Hand-over note, visit to the rose-tea growers' cooperative

The growers pick buds for tea by hand in a short season and can't find enough pickers. They want a rose bud picking robot: a small four-wheel cart that drives between the hedges, picks with an arm and carries the crop in its own bin. They need ten a year. Their own mechanics will repair it in a farm shed with hand tools.

What it must do:
- Drive in lanes 650 mm wide, axle ends included, at 0.4 m/s or more, with 80 mm of ground clearance between the wheels.
- Reach buds 1.0 m to either side of the lane's centre, from 0.9 to 1.2 m above the ground, with the head level.
- Take buds up to 25 mm across, cut cleanly and not crushed. Tough stalks need 50 N at the cutting edge. The arm carries 0.3 kg at the tool.
- Pick ten buds a minute.
- Hold 70 litres of buds in a closed bin, up to 250 N. One person empties it from the back without lifting it.
- Work for 2 hours on a charge. The growers' chargers are 24 V.
- Weigh no more than 70 kg empty, for loading up a ramp.
- Pick on slopes of up to 4 degrees without tipping, in dew, dust and loose petals.
- Stop to IEC 60204-1, category 1, from a button on the machine and from a handset.
- With a dead battery, the arm mustn't drop, and people must be able to fold it and push the cart out of the lane.

We would build it as we build our other special machines. We have milling, turning, welding, sheet metal work, sawing and several kinds of 3D printing. Nearby firms do castings, mouldings, gears, heat treatment, coating and circuit boards, and the usual trade houses supply drives and controls.

**Design reasoning**

**Getting a bud into the bin**

Ten buds a minute leaves 6 s for each. If the arm carried every bud to a bin behind it, the waist would swing about 100 degrees each way. At 45 degrees a second that is 4.4 s, before any cutting. So the arm stays at the hedge and air carries the bud: a 120 W blower draws on a closed bin, and a hose of 27 mm bore runs along the arm to the head. The price is a sealed bin and a hose that has to follow every joint up to the wrist.

The bin sits behind the arm, 508 x 460 x 374 mm. At the blower's full 2.5 kPa the lid carries 0.508 x 0.460 x 2,500 = 584 N, which is more than the crop weighs. Sheet of 1.2 mm won't bear that unaided, so three frames of 20 x 10 angle prop the side walls and lid. The wall tops fold inward as the gasket's seat, and suction closes the seams. The rear opening reaches down to the floor, so the crop is raked straight out.

**Reach from a narrow cart**

A sliding lift with a flat-swinging arm would cover the heights, but its guides would stand in dust and petals, and it couldn't tilt the head into a bush. I choose five rotary axes: waist, shoulder, elbow, wrist and head roll. The shoulder is 885 mm up, and the links are 490 and 390 mm.

The hard case is a bud 1.0 m to the side. With the waist at its limit of 80 degrees, the blade is 1,015 mm from the waist axis and the wrist 591 mm out from the shoulder. For a bud at 0.9 m the upper link hangs 42 degrees below level, and its limit is 49. At 1.2 m it hangs 11 degrees below.

The waist stands toward the front, and the 7.6 kg battery goes behind the rear axle as a counterweight. Stretched straight ahead, the arm could still be leant on hard enough to tip the cart. The controller therefore keeps the blade within 900 mm ahead of the waist and allows full stretch only to the sides, where the hedges are. This is a setting, not a hard stop, and the hand key can wind the arm past it. Before release, and before any run with people nearby, the cart needs feet at its front corners that stand on the ground whenever the arm is out, to keep it from tipping, forward or sideways, when someone leans on the arm. The lane lets them stand only (650 - 568) / 2 = 41 mm beyond the axle ends, so the lean they bear sideways must be tested first.

**What each joint has to hold**

Stretched level with 0.3 kg, I estimate 54 N m at the shoulder, 18 at the elbow and 4.8 at the wrist, all still to be tested. The drives are rated at 85, 22 and 8 N m. The elbow has the least in hand.

Shoulder and elbow get worm gearboxes of 60:1 and 50:1, because motors with brakes behind worms hold the arm without power. A worm box at the wrist would load both joints behind it, so a 52 mm planetary actuator with its own brake goes there. Head roll needs little: even if head and payload, 1.4 kg, hung at the blade's depth of 56 mm, that is 0.8 N m against 2.5.

The waist carries no weight on level ground, and on 4 degrees about 54 x sin 4 = 4 N m against 22. Its worm can't be pushed back, so someone caught by the arm couldn't move it. A slip clutch solves that: two linings at 2,450 N slip at 2 x 0.35 x 2,450 x 0.0204 = 35 N m, below the gearbox's peak of 40.

The elbow shaft is only 14 mm, and 11 mm remains under the key seat. At the 40 N m peak that gives 16 x 40,000 / (π x 11³) = 153 MPa in torsion, and the overhung forearm bends it too, so it is 42CrMo4. Both together, with the key seat's notch, have yet to be worked out. The waist shaft is as thin but is only twisted, and the clutch limits that, so it is C45 like the axles and the shafts of shoulder and wrist. Column and links are stock 6063 tube with 2 mm walls.

**Cutting without crushing**

Scissor blades would need the two jaws to pass at exactly the right height, which printed jaws won't do. Instead a hardened blade lands square on the middle of an acetal anvil 6 mm thick, so the jaws may differ in height by 3 mm either way. Two hollow shells close round the bud and form a duct up to the head's air tube. The pocket is 25.5 mm wide, the narrowest place on the way to the bin, so an oversized bud stays in it and drops out when the jaws open.

A force of 50 N on each jaw, 136 mm from the pivots, makes 13.6 N m for both. Through 78:16 teeth the servo gives 2.8 N m of its rated 3.5. At the blade's tip, 168 mm out, it would take 3.4, and friction comes on top. The lips stand 0.6 mm apart when shut, so that edge and anvil take the force.

**Wheels**

Hub motors would be lighter, but they roll away when the power fails. Four 80 W gearmotors with 80:1 worms hold the parked cart, and a lever on each frees it for pushing. At 37 rpm a 260 mm tyre gives 0.5 m/s.

Steering is by skidding. A full cart weighs about 850 N, and turning on the spot drags all four tyres sideways. That takes roughly 0.6 x 850 x 0.45 / (2 x 0.46) = 250 N a side, plus about 40 N of rolling drag on soft soil. The motors are rated for 2 x 11 / 0.13 = 169 N. Only their peak, twice that, would turn it, so a full cart steers in arcs.

Each wheel stands outside both its bearings, so its axle levers the outer rail up and the inner rail down. A square tube screwed under all four lower rails ties them together.

**Made ten at a time**

No mould pays at ten a year. The frame is slotted 20 x 20 profile, sawn and screwed, which the growers' mechanics can take apart; a welded frame would need a jig and couldn't be mended in a shed. Bin and panels are laser-cut and folded 5052. Shafts are turned, and so are the bearing housings of wrist and head roll.

The hollow and branching shapes, such as jaws, head, carrier and hood, are printed in PA12 powder. The holes that locate are reamed afterwards. Where printed pieces are screwed to the flanges of elbow, wrist and head roll, steel limiters take the screws' load, because nylon creeps. Gearboxes, motors, bearings, wheels, battery and drivers are bought; two small circuit boards are made to order.

**Cables, assembly and service**

The harness loops into the column, runs inside the upper link and enters the forearm on the elbow's axis, where the joint only twists it. The hose pulls out of its sockets at both ends and at a coupler near the wrist, so each length can be rodded.

The order is: lower frame, axles, loaded tray, waist, upper frame, bin, column with shoulder drive, then the arm outward to the jaws, and last hood, coupler and wheels. The rear panel comes off so that the battery slides out. A 5 mm key hangs on the column and winds shoulder and elbow by hand.

**Check against the brief**

- Lane of 650 mm: met, 568 over the axle ends.
- Clearance of 80 mm: met, 90 under the gearmotors.
- 0.4 m/s: met, 0.5 at rated speed.
- Reach: met at both heights, at the waist's limit.
- 25 mm buds: they fit, with 0.5 mm to spare in the pocket and 2 mm in the hose. Whether they pass the hose's bends, and without bruises, is to be tested.
- 50 N cut: not met yet. The jaws stop closing at 2.8 N m, which leaves nothing for friction or the blade's tip, so this setting must rise toward the servo's peak of 6. How far the printed jaws twist under it is to be tested.
- 0.3 kg: to be tested. The estimated torques are within each drive's rating.
- Ten buds a minute: to be tested, with the time for recognition and for lowering the feet included.
- 70 litres and 250 N: the floor rests on three beams and bears the weight: all of it on the middle of one makes 250 x 420 / (4 x 750) = 35 MPa, against a yield of 170. The volume isn't met yet: the box holds about 85 litres, but only 54 lie below the middle of the inlet, 232 mm above the floor. Whether buds heap up to 70 without blocking it is to be tested. Lying level they stand 0.070 / (0.508 x 0.460) = 0.30 m deep, so before release the inlet and the blower's screen must move above that, in a taller bin. Its height, its weight and the hose's new path have to be worked out.
- Emptying from the back: met, by an opening 370 x 323 mm that starts at the floor.
- Repair with hand tools: frame, drives and arm unscrew. The bearings of wrist and head roll are pressed in and the forearm is glued to its ends, so these must be supplied as complete spares.
- 2 hours at 24 V: 24 x 36 = 864 Wh allows 430 W on average. To be tested. Eight LiFePO4 cells in series charge to 29.2 V, through a socket for 10 A; the growers must be asked whether their chargers suit that.
- 70 kg: a tally of the assemblies comes to about 62, without the taller bin, the sealed housings and the feet, none of which is in the model yet. To be weighed.
- 4 degree slope: not met yet, since someone who leans on the arm can tip the cart until it has its feet. How these are fixed, lowered and locked has to be worked out. I estimate that, untouched, it tips at 11 degrees with the arm at its forward limit and the bin empty. The arm won't reach out above 5. To be tested.
- Dew, dust and petals: not met yet. The bearings are sealed, but the electrics on the tray have only the bin as a roof and no side covers, and on the arm the wrist board is bare and the elbow driver's cover is vented. Before release all of these must go into housings sealed against dust and water, and how the drivers shed their heat there has to be worked out. Motors, blower and cameras have no stated protection, so their makers must be asked for it. To be tested.
- Category 1 stop: a lid button and a handset ramp the drives down, then open two contactors in series. To be tested.
- Dead battery: met in layout by worms, brakes, clutch, key and freewheel levers. The brakes alone hold 0.4 x 600 = 240 N m at the shoulder, 1.5 x 50 = 75 at the elbow and 12 at the wrist, against 54, 18 and 4.8. Head roll has no brake, so the head may turn over, but it can't fall. The feet must lift by hand too. Hand forces are to be tested.

The weakest item is the hose at the wrist. I estimate that it bends to a radius of 46 mm, and the hose bears 40, so it is a wear part.

design.py (build123d, millimetres) builds the pieces and their assembly, and ends with product, the parts list, where each made piece names the folder of its shop programs. Its other words: bodies: what moves as one, the first standing still; joins: how the copies of a body hold; joints: a tree, each at 0 in the pose drawn; stops: copies that meet at the end of a range; couples: gears, screws, belts and cables; rolls: how it runs on the floor; cables: drawn only; order: each copy with the way it comes from, and how far; show: about six seconds of the product at work; along: threaded on before the wire is fixed; carries: the load of its use; yearly: how many are made in a year; spec: the ratings, loads, sizes and flows of such a product; drives: what moves each axis; tools: tool points with their payload; unit: two parts of one bought reducer or screw. Part 1 of 6:

FILE: design.py
"""Rose bud picking robot: a four-wheel cart with a suction bin and a five-axis arm that carries a cutting head."""

import math
from collections import defaultdict
from contextlib import contextmanager
from functools import cache
from typing import NamedTuple

from build123d import *


# ---------------------------------------------------------------- Axes and links
WHEELBASE, TRACK, TYRE_D, TYRE_W = 450, 460, 260, 64
AXLE_Z = TYRE_D / 2
WAIST_X = 340
SHOULDER_X, SHOULDER_Z = 26, 885  # from the waist axis and from the floor
ARM_DROOP = 39  # the upper arm, degrees below level
ARM_LENGTH, ELBOW_DROP = 490, 30  # the elbow lies one worm centre distance under the arm's middle
FOREARM_LENGTH = 390
ROLL_RISE = 122  # from the wrist axis to the roll axis
JAW_X, JAW_Y, JAW_SWING = 262, 26, 15  # jaw pivots, from the wrist axis; degrees

# ---------------------------------------------------------------- Fits and threads
TRIPOD = 6.35  # 1/4-20 UNC, ISO 1222
PITCH = {3: 0.5, 4: 0.7, 5: 0.8, 6: 1.0, TRIPOD: 1.27, 8: 1.25, 12: 1.75}
FINE_PITCH = 1.0  # M8 x 1, the thread of a proximity switch
CLEAR = {3: 3.4, 4: 4.5, 5: 5.5, 6: 6.6, 8: 9}
TAPPING_PILOT = 3.3  # for tapping screws ST4.2 in tube walls
SINK_M4, SINK_M6 = 9, 13.5  # countersinks for ISO 10642
CLINCH = {3: (4.2, 6.3, 1.5), 4: (5.4, 7.9, 2), 5: (6.4, 8.7, 2)}  # self-clinching nuts: hole, across, high
PRESS, SLIP = 0.01, 0.02  # a bearing seat is this much tight, a hub this much loose
GRIP = 0.03  # a reamed hole in nylon is this much tight on its pin
SLOT_PLAY = 1  # a dowel that only takes torque stands in a slot, which is this much longer than wide
LIMITER_D = {4: 7, 5: 8}  # steel compression limiters take the screws' load off the printed pieces
LEAD_IN = 0.5
EDGE_BREAK = 0.3  # brushed off the cut edges that a hand meets, on pieces that are too large for the tumbler
PLUG_PLAY, PRINT_PLAY = 0.3, 0.5  # across: of a milled plug in its tube, and of a printed plug or pilot
INSERT_L = {3: 5, 4: 8}  # brass heat-set inserts; the hole is 1 over the thread
KEYS = {10: (3, 3, 1.8), 14: (5, 5, 3), 20: (6, 6, 3.5), 25: (8, 7, 4)}  # DIN 6885: width, height, depth in the shaft
BEARINGS = {"6804": (20, 23.8, 32), "6807": (35, 38.8, 47)}  # bore, inner ring, outside
BEARING_W = 7

# ---------------------------------------------------------------- Frame: 20 x 20 profile with slot 6
BAR, BAR_CORE = 20, 4.2
SLOT_OPEN, SLOT_WIDE, SLOT_LIP, SLOT_DEEP = 6.2, 11, 1.8, 6.1
BAR_TAP, BAR_SEAT_D, BAR_SEAT = 14, 9, 6.5  # thread in the core; counterbore for its screw
FRAME_L, FRAME_W = 760, 460
LOW_Z, TOP_Z = 168, 290  # middles of the lower and the upper rails
LOW_TOP, FRAME_TOP = LOW_Z + BAR / 2, TOP_Z + BAR / 2
END_X, SIDE_Y = (FRAME_L - BAR) / 2, (FRAME_W - BAR) / 2
RAIL_Y = (105, 177)  # the lower rails, which carry the pillow blocks
# Each axle levers its outer rail up and its inner rail down. A square tube under all four rails ties them, and keeps the wheels upright
CROSS_X, CROSS_L, CROSS_WALL, CROSS_ACCESS = 100, 2 * RAIL_Y[1] + BAR, 1.5, 11  # its screws and washers go in through the lower wall
CROSS_SCREWS = [(CROSS_X, s * y) for y in RAIL_Y for s in (-1, 1)]
POST_L = TOP_Z - LOW_Z - BAR
MAST_Y, MAST_L, MAST_CAP, STUB_L, STUB_SCREW = -163, 664, 3, 60, 45
GUSSET, GUSSET_T, GUSSET_HOLE = 40, 3, 26
PLATE = 2  # switch panel

# ---------------------------------------------------------------- Wheel drive, in mm from the middle of the cart
GEARMOTOR_AT, GEARMOTOR_D, GEARMOTOR_L, GEARMOTOR_SOCKET = 55, 50, 87, 125
TORQUE_ARM_T, TORQUE_ARM_R, TORQUE_EYE, TORQUE_EYE_R = 4, 40, (100, LOW_Z - AXLE_Z), 9.5  # the gearmotor rides on the axle, and only this arm keeps it from turning
TORQUE_BUSH, TORQUE_BUSH_D, TORQUE_BUSH_LIP = (8, 12), 17, 3  # rubber: inside and outside, and its lips
PILLOW_H, PILLOW_L, PILLOW_HOLES, PILLOW_FOOT, PILLOW_D, PILLOW_W = 28, 100, 80, 10, 52, 14
PILLOW_RING_D, PILLOW_COLLAR, PILLOW_SCREW, PILLOW_HOLE = 29, 15, 11, 10
AXLE_D, AXLE_IN, AXLE_OUT = 20, 24, 284
AXLE_THREAD_AT, AXLE_RELIEF = 262, 4
AXLE_KEYS = ((14, 62, 36), (20, 214, 32))  # shaft, middle, length
HUB_FROM, HUB_TO, HUB_D, HUB_FLANGE_D, HUB_FLANGE, HUB_PCD = 192, 238, 36, 88, 8, 72
HUB_WINDOW_D, HUB_WINDOW_PCD = 18, 61
RIM_SEAT_D, RIM_D, RIM_W, RIM_WEB, RIM_NOSE_D, RIM_NOSE = 152, 170, 52, 4, 34, 264
TREAD_BLOCKS, TREAD_DEEP, TREAD_GAP = 26, 5, 9
VALVE_R, VALVE_HOLE, VALVE_Z, WHEEL_ANGLES = 67, 5, HUB_TO + RIM_WEB + 7, (78, -40, 10, 50)

# ---------------------------------------------------------------- Tray and switch panel
TRAY_X, TRAY_Y, TRAY_T = (-378, 106), 187, 1.5
TRAY_WINDOW = (-193, 62, 166)  # for the rear motors: middle, length, width
TRAY_SCREW_X = {-1: (-133, 92), 1: (-85, 92)}  # right and left, between the units
BATTERY, BATTERY_X = (150, 330, 92), -303  # behind the rear axle, against the weight of the arm
TERMINALS, TERMINAL_L, CHARGE_PORT = ((-12, 50), (12, 50)), 8, (0, 67)  # plus and minus, on its front; the port is in its left end
BATTERY_PAD, BATTERY_LIFT = (25, 310, 3), 2  # the straps squeeze the foam by a third
STRAP_X, STRAP_W, STRAP_T = (BATTERY_X - 44, BATTERY_X + 44), 20, 2
UNITS = {  # length, width, height, distance of its two screws, and the places (x, y, turn)
    "Wheel driver": (150, 64, 45, 130, ((-50, -152, 0), (-10, -80, 0))),
    "Stepper driver": (118, 34, 76, 90, ((40, -18, 0),)),
    "Servo driver": (118, 34, 76, 90, ((40, 32, 0),)),
    "Computer": (104, 78, 36, 30, ((-180, -136, 90),)),
    "Converter": (74, 56, 22, 40, ((-130, -42, 90),)),
    "Distribution block": (110, 44, 40, 70, ((0, 162, 0),)),  # its fuses face outward between the left wheels, where a hand reaches them
    "Contactor": (44, 44, 58, 28, ((-200, 156, 0), (-146, 156, 0))),
    "Precharge resistor": (50, 16, 16, 22, ((-150, 122, 0),)),
    "Precharge relay": (48, 28, 34, 22, ((-92, 124, 0),)),
    "Precharge fuse": (44, 18, 24, 20, ((-92, 154, 0),)),
    "Safety controller": (90, 46, 40, 60, ((-100, 70, 0),)),
}
FUSE, FUSE_AT, FUSE_HOLES = (44, 18, 17), (-15, -200), 54  # on a tab between the wheels, where a hand reaches it
CONTROLLER, CONTROLLER_AT, CONTROLLER_HOLES, STANDOFF_L = (110, 70), (40, 96), (100, 60), 10
HEADERS = {"supply": (-34, -27), "blower": (-6, -27), "home": (11, -27), "computer": (32, -27), "drivers": (32, 27)}
WAYS = [(u, v) for v in (-11, 11) for u in (-24, -8, 8, 24)]  # sockets on the distribution block
BOARD_T = 1.6
PANEL_TOP, PANEL_LEDGE, PANEL_KNEE, PANEL_TOE, PANEL_SCREW_Z = 279, 19, 205, (52, 58), (222, 258)  # the ledge keeps what is raked from the bin off the battery
CHARGE_Y, ISOLATOR_Y, SWITCH_Z, SWITCH_HOLE, SWITCH_L = 188, -188, 250, 22.3, 36  # IEC 60947-5-1 panel hole

# ---------------------------------------------------------------- Bin
BIN_X, BIN_L, BIN_W, BIN_TOP, WALL, DECK_T = -106, 508, FRAME_W, 676, 1.2, 2
BIN_FLOOR = FRAME_TOP + DECK_T
WALL_H, DECK_FLANGE, DECK_RIVET_Z = BIN_TOP - BIN_FLOOR - 4, 16, 9  # from the bin's floor; the flanges of the deck lie inside the walls
DECK_BEAM_X = (BIN_X - BIN_L / 2 + WALL + BAR / 2, BIN_X, BIN_X + BIN_L / 2 - BAR)
DECK_SCREW_Y = (-200, 0, 200)
STRIP, STRIP_T, STRIP_L = 20, 1.5, 353
RIVET_Z, RIVET_IN, RIVET_HOLE = (25, 175, 202, 338), 10, 4.1
# The bin bears the blower's full 2.5 kPa. Each wall is folded in at the top, as the gasket's seat, and the end walls lie on flanges of the side walls,
# so that suction presses each seam shut. Three frames of angle, two ribs and a stay each, carry the side walls and the lid, and two ribs the front wall
SEAT_FLANGE, END_FLANGE, END_FLANGE_Z = 25, 16, (DECK_FLANGE + 1, 350)
ANGLE, ANGLE_T, STAY_X, FRONT_RIB_Y = (20, 10), 1.5, (-125, -5, 115), 70
RIB_Z, STAY_GAP, STAY_RIVET = (DECK_FLANGE + 1, WALL_H - 2 * WALL), 5.5, (14, WALL_H - 12)  # the rivet from the wall's outside, and from the floor
RIB_L, STAY_L = RIB_Z[1] - RIB_Z[0], BIN_W - 2 * STAY_GAP
LID_FLANGE, LID_PLAY, LID_SCREW_Z, LID_SCREW_IN = 20, 0.5, 360, 16  # the play is on each side, before the coats
STOP_AT, STOP_GLAND = (189, 100), (100, 316)  # the stop button on the lid, and its lead's way through the front wall
LID_GASKET_W, LID_GASKET_T = 10, 4
HATCH_Z, HATCH_W, HATCH_H, HATCH_T, HATCH_FLANGE, HATCH_OFF = 195, 456, 336, 1.5, 22, 7
HATCH_OPENING, HATCH_GASKET_W, HATCH_GASKET_T = (370, 323), 20, 10  # open down to the floor, so that the crop is raked straight out
APRON_W, APRON_H = 416, 21  # rear wall and hatch reach below the floor between the top rails
HATCH_STUDS = [(s * (HATCH_OPENING[0] + HATCH_GASKET_W) / 2, z) for s in (-1, 1) for z in (10, HATCH_OPENING[1] - 10)]
PAD, PAD_X = (100, 160, 20), 60  # under the lid between two stays, where the buds strike it
HOSE_D, HOSE_SOCKET, HOSE_BEAD, AIRWAY = 32, 32.4, 31.2, 27
COUPLER_D, COUPLER_L, COUPLER_AT, COUPLER_WAY = 36, 46, (-62, -42, 314), (-0.6, 0.1, 0.7)  # where the green hose meets the black, from the elbow
SENSOR_AT, SENSOR = (190, 190), (22, 36)  # reads the suction in the bin, which rises when the hose is blocked
INLET_Z, INLET_D, INLET_FLANGE_D, INLET_PCD, INLET_L, INLET_TILT = 232, 39, 72, 60, 34, 35  # tilted, so that the hose needs no sharp bend
INLET_SPIGOT = (INLET_D, 49)
BLOWER_AT, BLOWER_D, BLOWER_L, BLOWER_PCD, BLOWER_EYE = (166, 280), 88, 62, 72, 56
SCREEN_D, SCREEN_L, SCREEN_T, SCREEN_PCD = 90, 130, 1.6, 98  # a basket over the blower's eye, too large for petals to cover
SCREEN_SLOT, SCREEN_SLOTS, SCREEN_ROWS = (4.5, 34), 40, (16, 54, 92)


# ---------------------------------------------------------------- Worm gearboxes of the standard frames NMRV 030 and 050, and motors
class Gearbox(NamedTuple):
    centres: float  # from the wheel to the worm
    nose: float  # from the wheel to the case's end opposite the worm
    back: float  # and to its end behind the worm
    length: float
    width: float  # over the two mounting faces
    flange: float  # from the wheel to the motor's face
    face: float  # across a mounting face
    spigot: float
    pcd: float
    thread: int
    tap: float
    bore: int
    sleeve: float
    worm: float
    input: float


SMALL = Gearbox(30, 40, 57, 80, 58, 55, 75, 55, 65, 6, 11, 14, 25, 16, 8)
LARGE = Gearbox(50, 60, 84, 120, 87, 80, 100, 70, 85, 8, 10, 25, 40, 22, 14)
SPIGOT_L, ADAPTER_T = 2.5, 8
SMALL_END, LARGE_END = (g.width / 2 + SPIGOT_L for g in (SMALL, LARGE))  # the hollow shafts are 63 and 92 long
TORQUE_ARM_AT = GEARMOTOR_AT + SMALL.width / 2
MOTOR, MOTOR_HOLES, MOTOR_PILOT, MOTOR_FLANGE = 60, 47.14, 38.1, 6  # NEMA 24
MOTOR_L, BRAKE_MOTOR_L, ENCODER_L, ENCODER_W, MOTOR_REAR_HOLES = 66, 82, 18, 50, 36
SHOULDER_MOTOR_D, SHOULDER_MOTOR_L = 56, 180  # with its planetary head, brake and encoder
HEX_KEY, HEX_KEY_LEGS, HEX_SOCKET = 5, (160, 33), 8  # ISO 2936; it winds the shoulder and the elbow by hand
WORM_STUB, BRAKE_MOTOR_SOCKET = (14, 28), 16  # the large worm's free end; the elbow motor's plug stands beside its shaft
FREEWHEEL_HUB, FREEWHEEL_LEVER = (16, 12), (10, 38, 4)  # on each wheel's gearmotor, toward the end of the cart

# ---------------------------------------------------------------- Waist, about its axis
BASE_X, BASE_Y, BASE_T = (-80, 40), 115, 6
BASE_WINDOW = (-62, 14), (-60, 60)
BASE_SCREWS = [(x, s * RAIL_Y[0]) for x in (-60, 5) for s in (-1, 1)] + [(END_X - WAIST_X, s * 35) for s in (-1, 1)]
PILLARS, PILLAR_D = [(x, s * 72) for x in (-70, 30) for s in (-1, 1)], 16
SEAT_Z, SEAT_T = 278, 12  # the bearing plate
SEAT_OUTLINE = [(66, 26), (41, 84), (-10, 84), (-24, 66), (-46, 66), (-58, 84), (-82, 84), (-82, 60), (-64, 46), (-64, 24), (-80, 12)]  # one half, round pillars, stop pin and home switch
PILLAR_L = SEAT_Z - LOW_TOP - BASE_T
SEAT_RECESS, SEAT_RELIEF_D, SEAT_RELIEF, SEAT_BORE = 2, 90, 7, 40
SLEW_BORE, SLEW_SPLIT, SLEW_D, SLEW_T, SLEW_PCD = 55, 87, 120, 15, (65, 105)  # crossed roller bearing
SLEW_Z, SLEW_SCREWS = SEAT_Z + SEAT_T - SEAT_RECESS, 8
SPACER_T = 6  # centres the gearbox under the slewing ring
WAIST_BOX_Z = SEAT_Z - SPACER_T - SMALL.width / 2
WAIST_FLANGE_D, WAIST_PILOT_D, WAIST_SPIGOT_L, FLANGE_T = 76, 52, 4, 8
DOG_T, DOG_X, DOG_W, DOG_SCREWS = 6, (-72, -56, -40), (10, 36), ((-48, -10), (-48, 10))  # one finger under the foot: home flag and end stop
HOME_AT, HOME_GAP, HOME_L = (-68, 0), 1, 45  # the proximity switch sees only the finger
STOP_PINS, STOP_PIN = ((0, -67), (0, 67)), (8, 30)  # hardened dowels, ISO 8734; the finger meets them at 82 degrees
STOP_PIN_OVER = 0.01  # they are ground to m6, over their nominal size
FOOT_Z, FOOT_COLLAR, FOOT_PLUG = SLEW_Z + SLEW_T + FLANGE_T, 10, 24  # each plug is milled to suit its measured tube
HOME_Z = FOOT_Z - DOG_T - HOME_GAP
# Slip clutch: the flange is squeezed between two linings, by 2450 N from the disc springs. It slips at 35 N m, under the gearbox's peak
CLUTCH_TORQUE, CLUTCH_D, CLUTCH_BORE, CLUTCH_COLLAR, LINING_T = 35, 50, 30, 5, 3
CLUTCH_FACES = FOOT_Z - FLANGE_T - WAIST_SPIGOT_L, FOOT_Z + WAIST_SPIGOT_L
PRESSURE_Z, PRESSURE_T, PRESSURE_PCD, CLUTCH_STUD = CLUTCH_FACES[1] + LINING_T, 6, 22, 33  # two dowels turn the pressure plate with the shaft
CLUTCH_SHOULDER = PRESSURE_Z - 0.5
DISC_SPRING, DISC_SPRINGS, DISC_STACK = (25, 12.2, 1.5), 5, 8.5  # DIN 2093 A, in series: 10.25 high when free, and one turn of the nut less as fitted

# ---------------------------------------------------------------- Column and shoulder, about the waist axis
COLUMN, COLUMN_WALL, TUBE_CORNER = (120, 80), 2, 2
COLUMN_Z, COLUMN_TOP = FOOT_Z + FOOT_COLLAR, 800
FOOT_SCREW_X, FOOT_SCREW_Z = 45, COLUMN_Z + FOOT_PLUG / 2
SERVICE_AT, SERVICE, SERVICE_T, SERVICE_RIM = (0, 560), (72, 300), 1.5, 14
GROMMET_HOLE, SMALL_GROMMET_HOLE, HARNESS_IN, HARNESS_OUT = 25, 12, (-24, 400), (25, 700)
COLUMN_CLIP = (22, 720)  # on its back
HOLDER_AT, HOLDER, HOLDER_SCREW_X = (46, 520), (44, 12, 30), (14, 28)  # the hand key hangs on its far side
CHEEK_T, CHEEK_X, CHEEK_Z, CHEEK_R = 6, (-50, 56), 745, 54
CHEEK_BOLTS = [(x, z) for x in (-34, 40) for z in (760, 785)]
NUT_PLATE, NUT_PLATE_WINDOW, PACKER_T = (92, 42, 6), (22, 26, 19), (LARGE.width - COLUMN[1]) / 2  # the packers are faced to suit the tube
DOWEL, LONG_DOWEL, SMALL_DOWEL, WRIST_DOWEL = (6, 12), (6, 20), (4, 12), (4, 16)  # ISO 2338
CHEEK_RESTS = [(x, COLUMN_TOP + DOWEL[0] / 2) for x, _ in CHEEK_BOLTS[::2]]  # dowels that stand the drive on the column's top
CAP_T, SHOULDER_FLANGE_D, SHOULDER_PCD, SHOULDER_KEY = 5, 66, 52, 56
HOOD = [(742, -63, 90, 116, 20), (810, -64, 91, 117, 20), (880, -64, 92, 117, 20), (925, -64, 93, 117, 21), (948, -63, 92, 113, 24),
        (964, -52, 82, 99, 28), (978, -30, 62, 70, 24), (987, -4, 36, 28, 12)]  # z, from x, to x, width, corner
HOOD_WALL, HOOD_SKIRT, HOOD_CHIN, HOOD_ARCH, HOOD_SLOT, HOOD_SCREW_X = 2.5, 812, 72, 90, 72, (1, 51)
WIRE_BOX, WIRE_Y, WIRE_Z, WIRE_EARS, WIRE_OUT, WIRE_ENCODER = (42, 84, 44), 28, 628, (14, 56), (88, 64), (42, 44)
WIRE_HOLE = (-14, 690)

# ---------------------------------------------------------------- Upper arm and elbow: x along the arm from the shoulder
ARM_TUBE, TUBE_WALL, ARM_Y = (50, 80), 2, 86
ARM_FROM, ARM_TO = -42, 447
ARM_NEAR, ARM_FAR = ARM_Y - ARM_TUBE[0] / 2, ARM_Y + ARM_TUBE[0] / 2
ARM_BOLTS = ((385, 22), (430, 22), (430, -22))
ELBOW_Y = ARM_NEAR + SMALL.width / 2
SLEEVE_D, SLEEVE_L = 12, SMALL.width - TUBE_WALL  # passes through the far wall and stands on the near one, so that a bolt clamps solid metal
ARM_CAP_T, ARM_CAP_PLUG, ARM_CAP_WAY, ARM_CAP_WAY_AT = 2, 10, (18, 11), (98, 30)  # keeps the cables off the tube's edge
ARM_CLIPS, ARM_HOSE_Y = (128, 236), 75
WIRE_PIN, ANCHOR_W, ANCHOR_SCREW_Y, THIMBLE = (115, WIRE_OUT[1], -52), 14, (84, 100), (10, 7, 4)  # the wire's thimble (outside, groove, width) swivels on a pin
ELBOW_CHEEK_R, ELBOW_CHEEK_FROM, ELBOW_CHEEK_H = 40, 380, 38
ELBOW_FLANGE_D, ELBOW_PCD, ELBOW_PILOT_D, ELBOW_FACE, ELBOW_KEY = 50, 36, 20, 40, 36
# The cables cross the forearm's plane in a tube behind the elbow, where the forearm never comes, and enter the hub on its axis
GUIDE_AT, GUIDE_Y, GUIDE_FOOT_X, GUIDE_SCREW_Y = (443, -56), (-22, 26), 403, (82, 98)
LOOP_Y, LOOP_ARCH = 50, (-48, 58)  # the plane of their loop; that of the arch beside the hub, and its height
DRIVER_X, DRIVER_COVER, DRIVER_COVER_WALL, DRIVER_COVER_SEAT, DRIVER_POSTS = 589, (66, 86, 23), 2, 7, (56, 76)
DRIVER_VENT, DRIVER_VENTS = 7, ((-17, -11), (-17, 11))
DRIVER, DRIVER_EARS, DRIVER_FAN, DRIVER_FAN_AT, DRIVER_BRACKET_T = (44, 60, 13), 68, 28, (6, 0), 2
MOTOR_END = ARM_LENGTH + SMALL.flange + BRAKE_MOTOR_L + ENCODER_L
DRIVER_Y = ELBOW_Y - MOTOR / 2 - DRIVER_BRACKET_T
CLIP_RISE, CLIP_W, CLIP_FOOT, CLIP_SCREW, CLIP_HEAD = 19, 10, 4, 26, 6

# ---------------------------------------------------------------- Forearm: z up from the elbow
FOREARM_TUBE, FOREARM_FROM, FOREARM_TO, FOREARM_PLUG = (60, 40), 79, 303, 40
FOREARM_BOLTS = [(-19, FOREARM_FROM + 12), (19, FOREARM_FROM + 28), (-19, FOREARM_TO - 28), (19, FOREARM_TO - 12)]
FOREARM_CLIPS = ((6, 164, 195), (-18, 250, 22))  # x, z, turn
CHANNEL = (24, 28)  # cable way through the printed ends
ELBOW_HUB_R, ELBOW_BOSS_D, ELBOW_WELL_D, ELBOW_FLOOR = 42, 58, 48, 17
HUB_POCKETS, HUB_POCKET_ARC, HUB_POCKET_W = (150, 215, 280, 345), 45, 9  # degrees round the elbow, and width

# ---------------------------------------------------------------- Wrist, about its axis
DRUM_R, DRUM_W, DRUM_WALL, DRUM_FLOOR, NECK_W, NECK_Z = 56, 56, 4, 6, 68, -70
BUSH_D, BUSH_L, NECK_WALL = 20, 10, 5  # the neck is hollow, with room for the actuator's plugs
NECK_VENT, NECK_VENTS = 5, ((-16, -72), (16, -72))
EAR_R, EAR_D, EAR_T, CAP_PCD, WRIST_CAP_D, WRIST_CAP_H, WRIST_CAP_WALL = 57, 12, 12, 74, 92, 13, 3
ACTUATOR_Y, ACTUATOR_D, ACTUATOR_L, ACTUATOR_PCD, ACTUATOR_SHAFT = -8, 52, 80, 46, 10
CARTRIDGE_D, CARTRIDGE_FLANGE_D, CARTRIDGE_FACE, CARTRIDGE_BEARINGS = 56, 84, 31, (1, 24)
WRIST_FLANGE_D, WRIST_FLANGE_T, WRIST_PCD, WRIST_FACE, WRIST_PILOT_D = 36, 5, 28, 37, 16
WRIST_SPACER = (20.1, 24)  # bore and outside; it stands between the inner rings, so that the press doesn't load the balls
# The roll spindle's ring is a spiral one without lugs, which stays clear of the thin bearing's outer ring; its two turns are drawn as one
CIRCLIPS = {20: (19, 1.2, 1.3, 2.6, 4), 35: (33, 1.5, 1.6, 3, 0)}  # in DIN 471 grooves: groove, thickness, groove width, breadth, lugs
CIRCLIP_ROOM = 48
CARRIER_T, CARRIER_R, SHELF_Z, SHELF_T, SHELF_X, SHELF_Y = 14, 26, 94, 5, -44, -22
CARRIER_POCKETS, CARRIER_WEB = ([(-22, 28), (22, 28), (-18, 86), (-34, 62)], [(27, 36), (34, 86), (-6, 86)], [(38, 42), (78, 56), (78, 86), (50, 86)]), 4
CLAMP_T, CLAMP_RIM = 2, 5.5  # steel plates spread the screws' load on the printed hubs
BULKHEAD_X, BULKHEAD_T, BULKHEAD_R, BULKHEAD_FOOT, SHROUD_L, SOCKET_L = 90, 10, 47, 28, 20, 22
CARRIER_CLIPS = (-36, 38)
USB_D, SERVO_LEAD_D, BUS_LEAD_D, BUSH_BORES = 4.5, 4, 5, (2, 3.2)
EYE_D, EYE_BORE, EYE_ANGLE, HEAD_EYE_X = 18, 13, 40, 164  # closed eyes keep the head's leads close, and let them slide as it rolls
SHELF_EYES, SHELF_EYE_AT = (-14, 16), (42, 107)  # along the shelf; y and z
WRIST_BOARD, WRIST_BOARD_AT, WRIST_BOARD_HOLES = (80, 28), (6, 30, 78), 72
WRIST_HEADERS = {"arm": (-27.5, 0), "servo": (20, 0), "roll": (28, 0)}

# ---------------------------------------------------------------- Head roll and head: x from the wrist axis, z from the roll axis
ROLL_MODULE, ROLL_TEETH, ROLL_BACKLASH = 1.5, (28, 52), 0.3
ROLL_CENTRES = ROLL_MODULE * sum(ROLL_TEETH) / 2
ROLL_MOTOR_D, ROLL_MOTOR_L, ROLL_MOTOR_PCD, ROLL_MOTOR_PILOT, ROLL_SHAFT, ROLL_SHAFT_L = 58, 34, 44, 24, 8, 36
ROLL_SOCKET, ACTUATOR_SOCKETS = 14, 5.5
ROLL_X, ROLL_HOUSING_D, ROLL_HOUSING_L, ROLL_PCD = BULKHEAD_X + BULKHEAD_T, 68, 22, 58
SPINDLE_FROM, SPINDLE_FLANGE, SPINDLE_FLANGE_D, SPINDLE_PCD = 94, (124, 130), 60, 49
HEAD_SCREW_ANGLES = (90, 245, 345)  # none lies behind the servo, and the head fits one way only
ROLL_GEAR_X, ROLL_GEAR_T = SPINDLE_FLANGE[1], 8
PINION_FROM, PINION_HUB_D, PINION_SCREW_X = 104, 18, 114
HEAD_X, HEAD_DRUM, HEAD_DRUM_D, HEAD_TUBE_D, MOUTH_X = ROLL_GEAR_X + ROLL_GEAR_T, (141, 170, 178), 84, 34, 291.2
HEAD_FLANGE_T, HEAD_CORE_D, KEY_HOLE = 10, 38, 10
HEAD_SEAM = (156, 1, 0.6)  # round the drum: x, width, depth
YOKE_X, YOKE_W, YOKE_Z, YOKE_POST, YOKE_WINDOW = (246, 272), 90, (-24, -16), 9, (12, (-2, 16))
BRIDGE_Z, BRIDGE_T, BRIDGE_TOP, BRIDGE_X, BRIDGE_POST, GUARD_Y, GUARD_T = 28, 6, 45, (177.5, 240, 288), 11, -56, 2
BRIDGE_SCREWS = [(x, s * y) for x, y in ((188, 12), (259, 40.5)) for s in (-1, 1)]
JAW_MODULE, JAW_TEETH, JAW_BACKLASH = 2, 26, 0.25
SERVO_MODULE, SERVO_TEETH, SECTOR_TEETH = 1.5, 16, 78
SECTOR_Z, SECTOR_T, SECTOR_HUB, SECTOR_SCREWS, SECTOR_DOWEL = 20, 5, 8, (11, 19), 27
SERVO_CENTRES, SERVO_MESH = SERVO_MODULE * (SECTOR_TEETH + SERVO_TEETH) / 2, 7  # degrees from the air tube
SERVO_AT = JAW_X - SERVO_CENTRES * math.cos(math.radians(SERVO_MESH)), -JAW_Y - SERVO_CENTRES * math.sin(math.radians(SERVO_MESH))
SERVO, SERVO_HOLES, SERVO_OFFSET, SERVO_PILOT, SERVO_SQUARE, SERVO_SOCKET = (58, 34, 44), (48, 24), 15, 16, 7, (16, -39)
PINION_SQUARE = SERVO_SQUARE + 0.1  # it slips on to any servo's output
SERVO_Z, SERVO_SHELF, SERVO_SEAT, SERVO_PINION_Z = 13, 6, 3.2, (SECTOR_Z - 0.5, SECTOR_Z + SECTOR_T + 0.5)  # it hangs under a shelf beside the air tube
PIN_D, PIN_L, PIN_Z, KNUCKLE_R = 5, 60, -24, 7
BRIDGE_PLAY = 0.1  # on each pin, so that the bridge goes on to both
JAW_BUSH_D, JAW_BUSH_L, JAW_BUSH_FLANGE, JAW_BUSH_PLAY = 7, 10, (11, 1), 0.04  # ISO 3547; two a jaw, on a hardened pin
WAVE_SPRING = (5.2, 8, 0.2)  # bore, outside, strip; 3.8 high when free, and 2 as fitted: it presses each jaw down on the yoke with 20 N
JAW_FOOT, JAW_TOP = YOKE_Z[1] + JAW_BUSH_FLANGE[1], SECTOR_Z + SECTOR_T + JAW_BUSH_FLANGE[1]
SHELL = [(-45, 250, 430, 64, 30), (-30, 250, 433, 68, 32), (-14, 250, 433, 68, 32), (0, 250, 428, 63, 30), (10, 250, 417, 52, 25),
         (17, 250, 398, 35, 17), (20, 250, 372, 16, 7)]  # z, from x, to x, width, corner
SHELL_X, SHELL_WALL, SHELL_STEP, SIDE_HOLE = 292, 2, (326, -24, 338), (329, -15, 10)  # the hole lets the powder out of the hollow wall
TAIL_Y = (5, 37)  # the tail reaches over the air tube
# The shut jaws are one smooth duct: most of the air comes in by the slot in the nose, strikes the bud, and carries it up to the air tube
# The pocket is the narrowest place of the whole air way, and gauges the bud: what is too thick for the hose stays in it, and drops out when the jaws open
BUD_D = 25
POCKET_W = BUD_D + PRINT_PLAY
DUCT = [(290, 0, AIRWAY, AIRWAY, 12), (306, -0.5, AIRWAY, 28, 12), (325, -5, AIRWAY, 30, 12), (345, -16, AIRWAY, 33, 12), (365, -29, AIRWAY, 35, 12), (385, -39, 26, 38, 11),
        (400, -42.5, POCKET_W, 39, 11), (413, -42.5, POCKET_W, 39, 10), (424, -42.5, 19, 38, 7), (436, -43, 13, 36, 3.5)]  # x, z, width, height, corner
LIP_H, LIP_SCREWS, LIP_BOSS, CLOSE_HOLE, BUD_X = 11, [(x, 21) for x in (352, 386, 410)], 10, 3.2, 398
LIP_LAND = 1.5  # the duct's floor ends in a blunt edge this high, where it runs out through a lip's underside
# The edge lands square on the middle of the anvil's face, so the jaws may differ in height by half the anvil's thickness.
# Shells and lips stand back by SEAM. The anvil has 1 of play on its screws, and is set against the edge with a feeler between the lips
BLADE_T, BLADE_BEVEL, EDGE_Y, SEAM = 1.5, 20, 1, 0.3
# The cut twists the shells toward each other. Their faces lean back from the heel of the lips, so that edge and anvil alone bear
SEAM_LEAN = (0.15, 0.6)  # degrees, toward the nose and toward the top
ANVIL_T, ANVIL_HOLE = 6, 5
BLADE_Z = SHELL[0][0] - LIP_H
ANVIL_Z = BLADE_Z - BLADE_T + ANVIL_T / 2  # the tops of both
CAMERA, CAMERA_AT, CAMERA_TAB, CAMERA_TAB_X = (90, 25, 25), (283, -43.5), 5, (254, 290)
CAMERA_SADDLE, SERVO_SADDLE = (243, 30, CAMERA_AT[1]), (SERVO_AT[0] + SERVO_SOCKET[0], 0, SERVO_Z + SERVO_SOCKET[1])
MAST_HEAD_H, MAST_BALL, MAST_CAMERA_X, MAST_CAMERA = 41, 15, 30, (14, 46, 46)

# ---------------------------------------------------------------- Directions and patterns
X, Y, Z = Vector(1, 0, 0), Vector(0, 1, 0), Vector(0, 0, 1)
CUT = Mode.SUBTRACT
BOTH = (-1, 1)


def polar(radius, angle):
    return radius * math.cos(math.radians(angle)), radius * math.sin(math.radians(angle))


def circle_of(pcd, count=4, first=45, centre=(0, 0)):
    """Points on a pitch circle."""
    return [tuple(c + v for c, v in zip(centre, polar(pcd / 2, first + 360 * k / count))) for k in range(count)]


def corners(width, height, centre=(0, 0)):
    return [(centre[0] + i * width / 2, centre[1] + j * height / 2) for i in BOTH for j in BOTH]


def on(points, z):
    return [(*p, z) for p in points]


def across(points, y):
    return [(x, y, z) for x, z in points]


def facing(points, x):
    return [(x, *p) for p in points]


def frame(origin, z=Z, x=None):
    return Location(Plane(origin, x_dir=x, z_dir=z))


def lid_screws(width):
    return [(k * (width / 2 - LID_SCREW_IN), LID_SCREW_Z) for k in (-1, 0, 1)]


# ---------------------------------------------------------------- Drilled holes
class Drilled(NamedTuple):
    at: tuple
    way: Vector
    d: float
    depth: float
    kind: str = "plain"  # "tapped" right through, "fine" likewise, "blind" tapped, "core" tapped in a hole that is there, "reamed" through, "stopped" likewise but blind, or "flat" bottomed
    sink: float = 0


def tapped_ends(way, start, end):
    return [Drilled(way * start, way, 5, BAR_TAP, "core"), Drilled(way * end, -way, 5, BAR_TAP, "core")]


def reamed(points, way, d, depth, kind="reamed"):
    return [Drilled(p, way, d, depth, kind) for p in points]


def seated(middle, out):
    """A counterbored hole across a profile, for a screw into the next one's core."""
    mouth = Vector(middle) + out * BAR / 2
    return [Drilled(mouth, -out, CLEAR[5], BAR), Drilled(mouth, -out, BAR_SEAT_D, BAR_SEAT, "flat")]


def top_rail_holes(side):
    return [h for s in BOTH for h in seated((s * END_X, 0, 0), Z)] + [h for x in DECK_BEAM_X for h in seated((x, 0, 0), Y * side)]


def end_beam_holes(extra=()):
    return [h for y in (-SIDE_Y, SIDE_Y, *extra) for h in seated((0, y, 0), -Z)] + [h for y in RAIL_Y for s in BOTH for h in seated((0, s * y, 0), X)]


def clip_screw(x, z, turn):
    return tuple(a + b for a, b in zip((x, z), polar(CLIP_SCREW, turn)))


FOOT_SCREWS = [(Vector(x, s * COLUMN[1] / 2, FOOT_SCREW_Z), Y * s) for x in (-FOOT_SCREW_X, FOOT_SCREW_X) for s in BOTH]
SERVICE_SCREWS = corners(SERVICE[0] - SERVICE_RIM, SERVICE[1] - SERVICE_RIM, SERVICE_AT)
WIRE_SCREWS = [(WIRE_EARS[0], WIRE_Z + s * WIRE_EARS[1] / 2) for s in BOTH]
SHOULDER_BOLTS, SHOULDER_DOWELS = circle_of(SHOULDER_PCD), circle_of(SHOULDER_PCD, 2, 0)  # the first dowel locates the arm, and the second stands in a slot
GUIDE_SCREWS, ANCHOR_SCREWS = [(GUIDE_FOOT_X, y) for y in GUIDE_SCREW_Y], [(WIRE_PIN[0], y) for y in ANCHOR_SCREW_Y]
HOLDER_SCREWS = [(HOLDER_AT[0] - x, HOLDER_AT[1] - HOLDER[2] + 8) for x in HOLDER_SCREW_X]
ELBOW_DOWELS, ELBOW_SHAFT_DOWELS, WRIST_DOWELS = circle_of(ELBOW_PCD, 2, 0), circle_of(ELBOW_PCD, 2, 90), circle_of(WRIST_PCD, 2, 0)
WRIST_CAP_SCREWS, WRIST_EARS, CARTRIDGE_DOWELS = circle_of(CAP_PCD, 4, 30), circle_of(2 * EAR_R, 2, 0), circle_of(CAP_PCD, 2, 75)
UNIT_SCREWS = {name: [circle_of(u[3], 2, turn, (x, y)) for x, y, turn in u[4]] for name, u in UNITS.items()}
FUSE_SCREWS = circle_of(FUSE_HOLES, 2, 0, FUSE_AT)
STANDOFFS = corners(*CONTROLLER_HOLES, CONTROLLER_AT)
DRIVER_SCREWS = circle_of(DRIVER_EARS, 2, 90, (DRIVER_X, 0))
DRIVER_COVER_SCREWS = corners(*DRIVER_POSTS, (DRIVER_X, 0))
ROLL_SCREWS, ROLL_DOWELS, HEAD_SCREWS = circle_of(ROLL_PCD, 3, 90), circle_of(ROLL_PCD, 2, 0), [polar(SPINDLE_PCD / 2, a) for a in HEAD_SCREW_ANGLES]
PIVOTS, SERVO_SCREWS = [(JAW_X, s * JAW_Y) for s in BOTH], corners(*SERVO_HOLES, (SERVO_OFFSET, 0))
SLEW_INNER_SCREWS, SLEW_OUTER_SCREWS = (circle_of(pcd, SLEW_SCREWS, 180 / SLEW_SCREWS) for pcd in SLEW_PCD)
PRESSURE_DOWELS = circle_of(PRESSURE_PCD, 2, 0)
NUT_PLATE_AT = tuple(sum(v) / len(CHEEK_BOLTS) for v in zip(*CHEEK_BOLTS))

HOLES = {
    "Right top rail": top_rail_holes(-1),
    "Left top rail": top_rail_holes(1),
    "Rear beam": end_beam_holes(),
    "Front beam": end_beam_holes((MAST_Y, MAST_Y + BAR)),
    "Lower rail": tapped_ends(X, BAR - FRAME_L / 2, FRAME_L / 2 - BAR),
    "Cross beam": [Drilled((0, y, s * BAR / 2), -Z * s, d, CROSS_WALL) for s, d in ((1, CLEAR[5]), (-1, CROSS_ACCESS)) for _, y in CROSS_SCREWS],
    "Deck beam": tapped_ends(Y, BAR - FRAME_W / 2, FRAME_W / 2 - BAR),
    "Post": tapped_ends(Z, 0, POST_L),
    "Mast": tapped_ends(Z, 0, MAST_L),
    "Mast stub": tapped_ends(Z, 0, STUB_L)[:1] + [Drilled((0, BAR / 2, STUB_SCREW), -Y, CLEAR[5], BAR)],
    "Corner strip": [Drilled(along * (RIVET_IN + STRIP_T) + Z * z, way, RIVET_HOLE, STRIP_T) for along, way in ((X, Y), (Y, X)) for z in RIVET_Z],
    "Rib": [Drilled((STAY_RIVET[0] - WALL, 0, s * (STAY_RIVET[1] - sum(RIB_Z) / 2)), Y, RIVET_HOLE, ANGLE_T) for s in BOTH],
    "Stay": [Drilled((WALL_H - WALL - STAY_RIVET[1], 0, s * (BIN_W / 2 - STAY_RIVET[0])), Y, RIVET_HOLE, ANGLE_T) for s in BOTH],
    "Tray": [Drilled((*p, TRAY_T), -Z, CLINCH[d][0], TRAY_T) for d, points in ((3, STANDOFFS), (4, FUSE_SCREWS)) for p in points],
    "Torque arm": [Drilled((*p, TORQUE_ARM_T), -Z, CLEAR[SMALL.thread], TORQUE_ARM_T) for p in circle_of(SMALL.pcd)],
    "Wheel hub": [Drilled((*p, HUB_TO), -Z, 6, HUB_FLANGE, "tapped") for p in circle_of(HUB_PCD)]
    + [Drilled((*p, HUB_TO), -Z, HUB_WINDOW_D, HUB_FLANGE) for p in circle_of(HUB_WINDOW_PCD, 4, 0)],
    "Waist base": [Drilled((*p, 0), Z, CLEAR[6], BASE_T, sink=SINK_M6) for p in PILLARS],
    "Bearing plate": [Drilled((*p, SEAT_T - SEAT_RECESS), -Z, 5, SEAT_T - SEAT_RECESS, "tapped") for p in SLEW_OUTER_SCREWS]
    + [Drilled((*HOME_AT, SEAT_T), -Z, 8, SEAT_T, "fine")] + reamed(on(STOP_PINS, SEAT_T), -Z, STOP_PIN[0] - PRESS, SEAT_T)
    + [Drilled((*p, SEAT_T - SEAT_RELIEF), -Z, CLEAR[SMALL.thread], SEAT_T - SEAT_RELIEF) for p in circle_of(SMALL.pcd)]
    + [Drilled((*p, SEAT_T), -Z, CLEAR[6], SEAT_T) for p in PILLARS],
    "Waist flange": [Drilled((*p, FOOT_Z), -Z, CLEAR[5], FLANGE_T) for p in SLEW_INNER_SCREWS],
    "Waist shaft": reamed(on(PRESSURE_DOWELS, CLUTCH_SHOULDER), -Z, SMALL_DOWEL[0] - PRESS, SMALL_DOWEL[1] / 2 + 2, "stopped"),
    "Pressure plate": reamed(on(PRESSURE_DOWELS, PRESSURE_T), -Z, SMALL_DOWEL[0] + SLIP, PRESSURE_T),
    "Gearbox spacer": [Drilled((*p, SPACER_T), -Z, CLEAR[SMALL.thread], SPACER_T) for p in circle_of(SMALL.pcd)],
    "Waist dog": [Drilled((*p, DOG_T), -Z, 5, DOG_T, "tapped") for p in DOG_SCREWS],
    "Column foot": [Drilled(p - out * (COLUMN_WALL + PLUG_PLAY / 2), -out, 6, 16, "blind") for p, out in FOOT_SCREWS],
    "Column": [Drilled(p, -out, CLEAR[6], COLUMN_WALL) for p, out in FOOT_SCREWS]
    + [Drilled((x, s * COLUMN[1] / 2, z), -Y * s, CLEAR[6], COLUMN_WALL) for x, z in CHEEK_BOLTS for s in BOTH]
    + [Drilled((NUT_PLATE_AT[0], s * COLUMN[1] / 2, NUT_PLATE_AT[1]), -Y * s, CLEAR[4], COLUMN_WALL) for s in BOTH]
    + [Drilled((x, -COLUMN[1] / 2, z), Y, TAPPING_PILOT, COLUMN_WALL) for x, z in SERVICE_SCREWS]
    + [Drilled((COLUMN[0] / 2, y, z), -X, TAPPING_PILOT, COLUMN_WALL) for y, z in WIRE_SCREWS]
    + [Drilled(p, -Y, TAPPING_PILOT, COLUMN_WALL) for p in across(HOLDER_SCREWS, COLUMN[1] / 2)]
    + [Drilled((COLUMN[0] / 2, *WIRE_HOLE), -X, SMALL_GROMMET_HOLE, COLUMN_WALL),
       Drilled((-COLUMN[0] / 2, COLUMN_CLIP[0] - CLIP_SCREW, COLUMN_CLIP[1]), X, TAPPING_PILOT, COLUMN_WALL),
       *(Drilled(p, -Y, GROMMET_HOLE, COLUMN_WALL) for p in across((HARNESS_IN, HARNESS_OUT), COLUMN[1] / 2))],
    "Nut plate": [Drilled((*p, NUT_PLATE[2]), -Z, d, NUT_PLATE[2], "tapped") for d, points in ((6, CHEEK_BOLTS), (4, [NUT_PLATE_AT])) for p in points],
    "Packer": [Drilled((*NUT_PLATE_AT, PACKER_T), -Z, CLEAR[4], PACKER_T, sink=SINK_M4)],
    "Shoulder cheek": [Drilled((*p, CHEEK_T), -Z, CLEAR[6], CHEEK_T) for p in CHEEK_BOLTS] + reamed(on(CHEEK_RESTS, CHEEK_T), -Z, DOWEL[0] - PRESS, CHEEK_T)
    + [Drilled((*p, CHEEK_T), -Z, CLEAR[LARGE.thread], CHEEK_T) for p in circle_of(LARGE.pcd, centre=(SHOULDER_X, SHOULDER_Z))],
    "Shoulder shaft": [Drilled((*p, ARM_NEAR), -Z, 6, FLANGE_T, "tapped") for p in SHOULDER_BOLTS] + reamed(on(SHOULDER_DOWELS, ARM_NEAR), -Z, DOWEL[0] - PRESS, FLANGE_T),
    "Upper arm": [Drilled(p, Y, CLEAR[6], TUBE_WALL) for p in across((*SHOULDER_BOLTS, *ARM_BOLTS), ARM_NEAR)]
    + reamed(across((*SHOULDER_BOLTS, *ARM_BOLTS), ARM_FAR), -Y, SLEEVE_D, TUBE_WALL) + reamed(across(SHOULDER_DOWELS[:1], ARM_NEAR), Y, DOWEL[0] + SLIP, TUBE_WALL)
    + [Drilled((0, ARM_NEAR, 0), Y, LARGE.bore, TUBE_WALL), *(Drilled(p, Z, TAPPING_PILOT, TUBE_WALL) for p in on(ANCHOR_SCREWS + GUIDE_SCREWS, -ARM_TUBE[1] / 2))]
    + [Drilled((x, ARM_HOSE_Y + CLIP_SCREW, ARM_TUBE[1] / 2), -Z, TAPPING_PILOT, TUBE_WALL) for x in ARM_CLIPS],
    "Elbow cheek": [Drilled((*p, CHEEK_T), -Z, CLEAR[6], CHEEK_T) for p in ARM_BOLTS]
    + [Drilled((*p, CHEEK_T), -Z, CLEAR[SMALL.thread], CHEEK_T) for p in circle_of(SMALL.pcd, centre=(ARM_LENGTH, -ELBOW_DROP))],
    "Elbow shaft": [Drilled((*p, ELBOW_Y - ELBOW_FACE), -Z, 5, FLANGE_T, "tapped") for p in circle_of(ELBOW_PCD)]
    + reamed(on(ELBOW_SHAFT_DOWELS, ELBOW_Y - ELBOW_FACE), -Z, LONG_DOWEL[0] - PRESS, FLANGE_T),
    "Driver bracket": [Drilled((x, DRIVER_Y, z), Y, CLINCH[3][0], DRIVER_BRACKET_T) for x, z in DRIVER_SCREWS + DRIVER_COVER_SCREWS],
    "Forearm": [Drilled((x, -FOREARM_TUBE[1] / 2, z), Y, CLEAR[4], FOREARM_TUBE[1]) for x, z in FOREARM_BOLTS]
    + [Drilled((x, -FOREARM_TUBE[1] / 2, z), Y, TAPPING_PILOT, TUBE_WALL) for x, z in (clip_screw(*c) for c in FOREARM_CLIPS)],
    "Wrist cartridge": [Drilled((*p, CARTRIDGE_FACE), -Z, CLEAR[4], CARTRIDGE_FACE - ACTUATOR_Y) for p in circle_of(ACTUATOR_PCD)]
    + [Drilled((-x, y, CARTRIDGE_FACE), -Z, CLEAR[4], CARTRIDGE_FACE - DRUM_W / 2) for x, y in WRIST_CAP_SCREWS]
    + reamed([(-x, y, CARTRIDGE_FACE) for x, y in CARTRIDGE_DOWELS], -Z, SMALL_DOWEL[0] + SLIP, CARTRIDGE_FACE - DRUM_W / 2),
    "Wrist shaft": [Drilled((*p, WRIST_FACE), -Z, 4, WRIST_FLANGE_T, "tapped") for p in circle_of(WRIST_PCD)] + reamed(on(WRIST_DOWELS, WRIST_FACE), -Z, WRIST_DOWEL[0] - PRESS, WRIST_FLANGE_T),
    "Roll housing": [Drilled((*p, ROLL_X), Z, 4, 12, "blind") for p in ROLL_SCREWS] + reamed(on(ROLL_DOWELS, ROLL_X), Z, WRIST_DOWEL[0] - PRESS, ROLL_HOUSING_L),
    "Roll spindle": [Drilled((*p, ROLL_GEAR_X), -Z, 4, ROLL_GEAR_X - SPINDLE_FLANGE[0], "tapped") for p in HEAD_SCREWS],
    "Roll gear": reamed(on(HEAD_SCREWS, HEAD_X), -Z, LIMITER_D[4] + 0.1, ROLL_GEAR_T),

    "Anvil": [Drilled((*p, ANVIL_T), -Z, ANVIL_HOLE, ANVIL_T) for p in LIP_SCREWS],
    "Sector": reamed([(0, 0, SECTOR_T)], -Z, JAW_BUSH_D - PRESS, SECTOR_T) + [Drilled((x, 0, SECTOR_T), -Z, CLEAR[3], SECTOR_T) for x in SECTOR_SCREWS],
    "Roll pinion": [Drilled((0, -PINION_HUB_D / 2, PINION_SCREW_X), Y, 4, (PINION_HUB_D - ROLL_SHAFT) / 2 + 1, "tapped")],
    # Printed pieces: the holes that locate are reamed, all of a piece in one jig
    "Elbow hub": [h for points, d in (([(0, 0)], ELBOW_PILOT_D), (circle_of(ELBOW_PCD), LIMITER_D[5] - GRIP), (ELBOW_DOWELS, LONG_DOWEL[0] + SLIP))
                  for h in reamed(across(points, ELBOW_FACE), -Y, d, ELBOW_FLOOR)],
    "Wrist drum": reamed(across(CARTRIDGE_DOWELS, DRUM_W / 2), -Y, SMALL_DOWEL[0] - GRIP, DRUM_FLOOR),
    "Wire anchor": reamed([Vector(WIRE_PIN) - Y * SMALL_DOWEL[1] / 2], Y, SMALL_DOWEL[0] - GRIP, SMALL_DOWEL[1]),
    "Carrier": [h for points, d in (([(0, 0)], WRIST_PILOT_D), (circle_of(WRIST_PCD), LIMITER_D[4] - GRIP), (WRIST_DOWELS, WRIST_DOWEL[0] + SLIP))
                for h in reamed(across(points, WRIST_FACE + CARRIER_T), -Y, d, CARRIER_T)]
    + [h for points, d in (([(0, -ROLL_CENTRES)], ROLL_MOTOR_PILOT), (ROLL_SCREWS, LIMITER_D[4] - GRIP), (ROLL_DOWELS, WRIST_DOWEL[0] + SLIP))
       for h in reamed([(ROLL_X, y, z + ROLL_RISE) for y, z in points], -X, d, BULKHEAD_T)],
    "Head body": reamed(on(PIVOTS, YOKE_Z[1]), -Z, PIN_D - GRIP, YOKE_Z[1] - PIN_Z, "stopped") + reamed(on([SERVO_AT], SERVO_Z + SERVO_SHELF), -Z, SERVO_PILOT, SERVO_SHELF)
    + reamed(facing(HEAD_SCREWS, HEAD_X), X, LIMITER_D[4] - GRIP, HEAD_FLANGE_T),
    "Bridge": reamed(on(PIVOTS, BRIDGE_Z), Z, PIN_D + BRIDGE_PLAY, PIN_Z + PIN_L + 0.5 - BRIDGE_Z, "stopped"),
    **{f"{side} shell": [h for x, d in ((0, JAW_BUSH_D), (SECTOR_DOWEL, SMALL_DOWEL[0])) for h in reamed([(JAW_X + x, s * JAW_Y, SECTOR_Z)], -Z, d - GRIP, SECTOR_Z - YOKE_Z[1])]
       for side, s in (("Right", -1), ("Left", 1))},
}


# ---------------------------------------------------------------- Turned shapes
class Turned(NamedTuple):
    start: float
    outside: list  # (diameter, where it ends), from the start along z
    inside: list = []
    grooves: list = []  # (diameter, from, to)
    taps: list = []  # tapped holes on the axis
    sink: float = 0  # countersink in the far end


def circlip_groove(shaft, face):
    return CIRCLIPS[shaft][0], face - CIRCLIPS[shaft][2], face


TURNED = {
    "Axle": Turned(AXLE_IN, [(SMALL.bore - SLIP, GEARMOTOR_AT + SMALL_END), (AXLE_D - SLIP, RAIL_Y[0] + PILLOW_W / 2), (23, RAIL_Y[1] - PILLOW_W / 2),
                             (AXLE_D - SLIP, AXLE_THREAD_AT - AXLE_RELIEF), (12, AXLE_OUT)], grooves=[(9.4, AXLE_THREAD_AT - AXLE_RELIEF, AXLE_THREAD_AT)],
                   taps=[Drilled((0, 0, AXLE_IN), Z, 6, 15, "blind")]),
    "Wheel hub": Turned(HUB_FROM, [(HUB_D, HUB_TO - HUB_FLANGE), (HUB_FLANGE_D, HUB_TO)], [(AXLE_D, HUB_TO)]),
    "Pillar": Turned(0, [(PILLAR_D, PILLAR_L)], taps=[Drilled((0, 0, 0), Z, 6, 16, "blind"), Drilled((0, 0, PILLAR_L), -Z, 6, 16, "blind")]),
    "Gearbox spacer": Turned(0, [(SMALL.face + 3, SPACER_T), (SEAT_BORE - 2 * SLIP, SPACER_T + 4)], [(SMALL.spigot + SLIP, SPIGOT_L + 0.5), (30, SPACER_T + 4)]),
    "Waist shaft": Turned(WAIST_BOX_Z - SMALL_END, [(SMALL.bore - SLIP, WAIST_BOX_Z + SMALL_END + 1), (24, CLUTCH_FACES[0] - LINING_T - CLUTCH_COLLAR), (CLUTCH_D, CLUTCH_FACES[0] - LINING_T),
                                                    (CLUTCH_BORE - 2 * SLIP, CLUTCH_SHOULDER), (12, CLUTCH_SHOULDER + CLUTCH_STUD)], grooves=[(9.4, CLUTCH_SHOULDER, CLUTCH_SHOULDER + AXLE_RELIEF)]),
    "Waist flange": Turned(CLUTCH_FACES[0], [(SLEW_BORE - SLIP, FOOT_Z - FLANGE_T), (WAIST_FLANGE_D, FOOT_Z), (WAIST_PILOT_D - 2 * SLIP, CLUTCH_FACES[1])], [(CLUTCH_BORE, CLUTCH_FACES[1])]),
    "Pressure plate": Turned(0, [(CLUTCH_D, PRESSURE_T)], [(12.5, PRESSURE_T)]),
    "Shoulder shaft": Turned(0.5 - LARGE_END, [(LARGE.bore - SLIP, LARGE_END), (30, ARM_NEAR - FLANGE_T), (SHOULDER_FLANGE_D, ARM_NEAR), (LARGE.bore - PLUG_PLAY, ARM_NEAR + 3)],
                             taps=[Drilled((0, 0, 0.5 - LARGE_END), Z, 6, 14, "blind")]),
    "Shoulder cap": Turned(0, [(30, CAP_T)], [(CLEAR[6], CAP_T)], sink=SINK_M6),
    "Sleeve": Turned(0, [(SLEEVE_D - 2 * SLIP, SLEEVE_L)], [(CLEAR[6], SLEEVE_L)]),
    "Elbow shaft": Turned(0.5 - SMALL_END, [(SMALL.bore - SLIP, SMALL_END), (20, ELBOW_Y - ELBOW_FACE - FLANGE_T), (ELBOW_FLANGE_D, ELBOW_Y - ELBOW_FACE),
                                            (ELBOW_PILOT_D - 0.1, ELBOW_Y - ELBOW_FACE + 4)], taps=[Drilled((0, 0, 0.5 - SMALL_END), Z, 6, 14, "blind")]),
    "Elbow cap": Turned(0, [(20, CAP_T)], [(CLEAR[6], CAP_T)], sink=SINK_M6),
    "Wrist cartridge": Turned(ACTUATOR_Y, [(CARTRIDGE_D, DRUM_W / 2), (CARTRIDGE_FLANGE_D, CARTRIDGE_FACE)],
                              [(34, CARTRIDGE_BEARINGS[0]), (BEARINGS["6804"][2] - PRESS, CARTRIDGE_BEARINGS[0] + BEARING_W), (29, CARTRIDGE_BEARINGS[1]), (BEARINGS["6804"][2] - PRESS, CARTRIDGE_FACE)]),
    "Wrist shaft": Turned(-3, [(BEARINGS["6804"][0] + PRESS, CARTRIDGE_FACE), (23, WRIST_FACE - WRIST_FLANGE_T), (WRIST_FLANGE_D, WRIST_FACE), (WRIST_PILOT_D - 0.1, WRIST_FACE + 4)],
                          [(ACTUATOR_SHAFT, 20), (13, WRIST_FACE + 4)], [circlip_groove(20, CARTRIDGE_BEARINGS[0])]),
    "Wrist spacer": Turned(CARTRIDGE_BEARINGS[0] + BEARING_W, [(WRIST_SPACER[1], CARTRIDGE_BEARINGS[1])], [(WRIST_SPACER[0], CARTRIDGE_BEARINGS[1])]),
    "Roll housing": Turned(ROLL_X, [(ROLL_HOUSING_D, ROLL_X + ROLL_HOUSING_L)],
                           [(BEARINGS["6807"][2] - PRESS, ROLL_X + BEARING_W), (44, ROLL_X + ROLL_HOUSING_L - BEARING_W), (BEARINGS["6807"][2] - PRESS, ROLL_X + ROLL_HOUSING_L)]),
    "Roll spindle": Turned(SPINDLE_FROM, [(BEARINGS["6807"][0] + PRESS, ROLL_X + ROLL_HOUSING_L), (39, SPINDLE_FLANGE[0]), (SPINDLE_FLANGE_D, ROLL_GEAR_X), (35 - SLIP, HEAD_X + 3)],
                           [(AIRWAY, HEAD_X + 3)], [circlip_groove(35, ROLL_X)]),
    "Roll spacer": Turned(ROLL_X + BEARING_W, [(39, ROLL_X + ROLL_HOUSING_L - BEARING_W)], [(35.1, ROLL_X + ROLL_HOUSING_L - BEARING_W)]),
    "Roll gear": Turned(ROLL_GEAR_X, [(ROLL_MODULE * (ROLL_TEETH[1] + 2), HEAD_X)], [(35.05, HEAD_X)]),
    "Roll pinion": Turned(PINION_FROM, [(PINION_HUB_D, ROLL_GEAR_X - 1), (ROLL_MODULE * (ROLL_TEETH[0] + 2), HEAD_X + 1)], [(ROLL_SHAFT, HEAD_X + 1)]),
    "Servo pinion": Turned(SERVO_PINION_Z[0], [(SERVO_MODULE * (SERVO_TEETH + 2), SERVO_PINION_Z[1])], [(PINION_SQUARE, SERVO_PINION_Z[1])]),
}
KEY_SEATS = {"Axle": AXLE_KEYS, "Waist shaft": ((SMALL.bore, WAIST_BOX_Z, ELBOW_KEY),), "Shoulder shaft": ((LARGE.bore, 0, SHOULDER_KEY),), "Elbow shaft": ((SMALL.bore, 0, ELBOW_KEY),)}


def stepped(start, steps, sense):
    """Radius and z along a stepped outside (sense 1) or bore (-1), with a lead-in on every edge that stands out."""
    points = []
    for k, (d, end) in enumerate(steps):
        lead = [not 0 <= j < len(steps) or sense * (d - steps[j][0]) > 2 * LEAD_IN for j in (k - 1, k + 1)]
        points += [(d / 2 - sense * LEAD_IN, start), (d / 2, start + LEAD_IN)] if lead[0] else [(d / 2, start)]
        points += [(d / 2, end - LEAD_IN), (d / 2 - sense * LEAD_IN, end)] if lead[1] else [(d / 2, end)]
        start = end
    return points


def turned_lines(name):
    """The outside and the bore of a turned piece."""
    t = TURNED[name]
    outside, end = stepped(t.start, t.outside, 1), t.outside[-1][1]
    inside = stepped(t.start, t.inside, -1) if t.inside else [(0, t.start), (0, end)]
    if t.sink:
        inside[-2:] = [(t.inside[-1][0] / 2, end - (t.sink - t.inside[-1][0]) / 2), (t.sink / 2, end)]
    return outside, inside
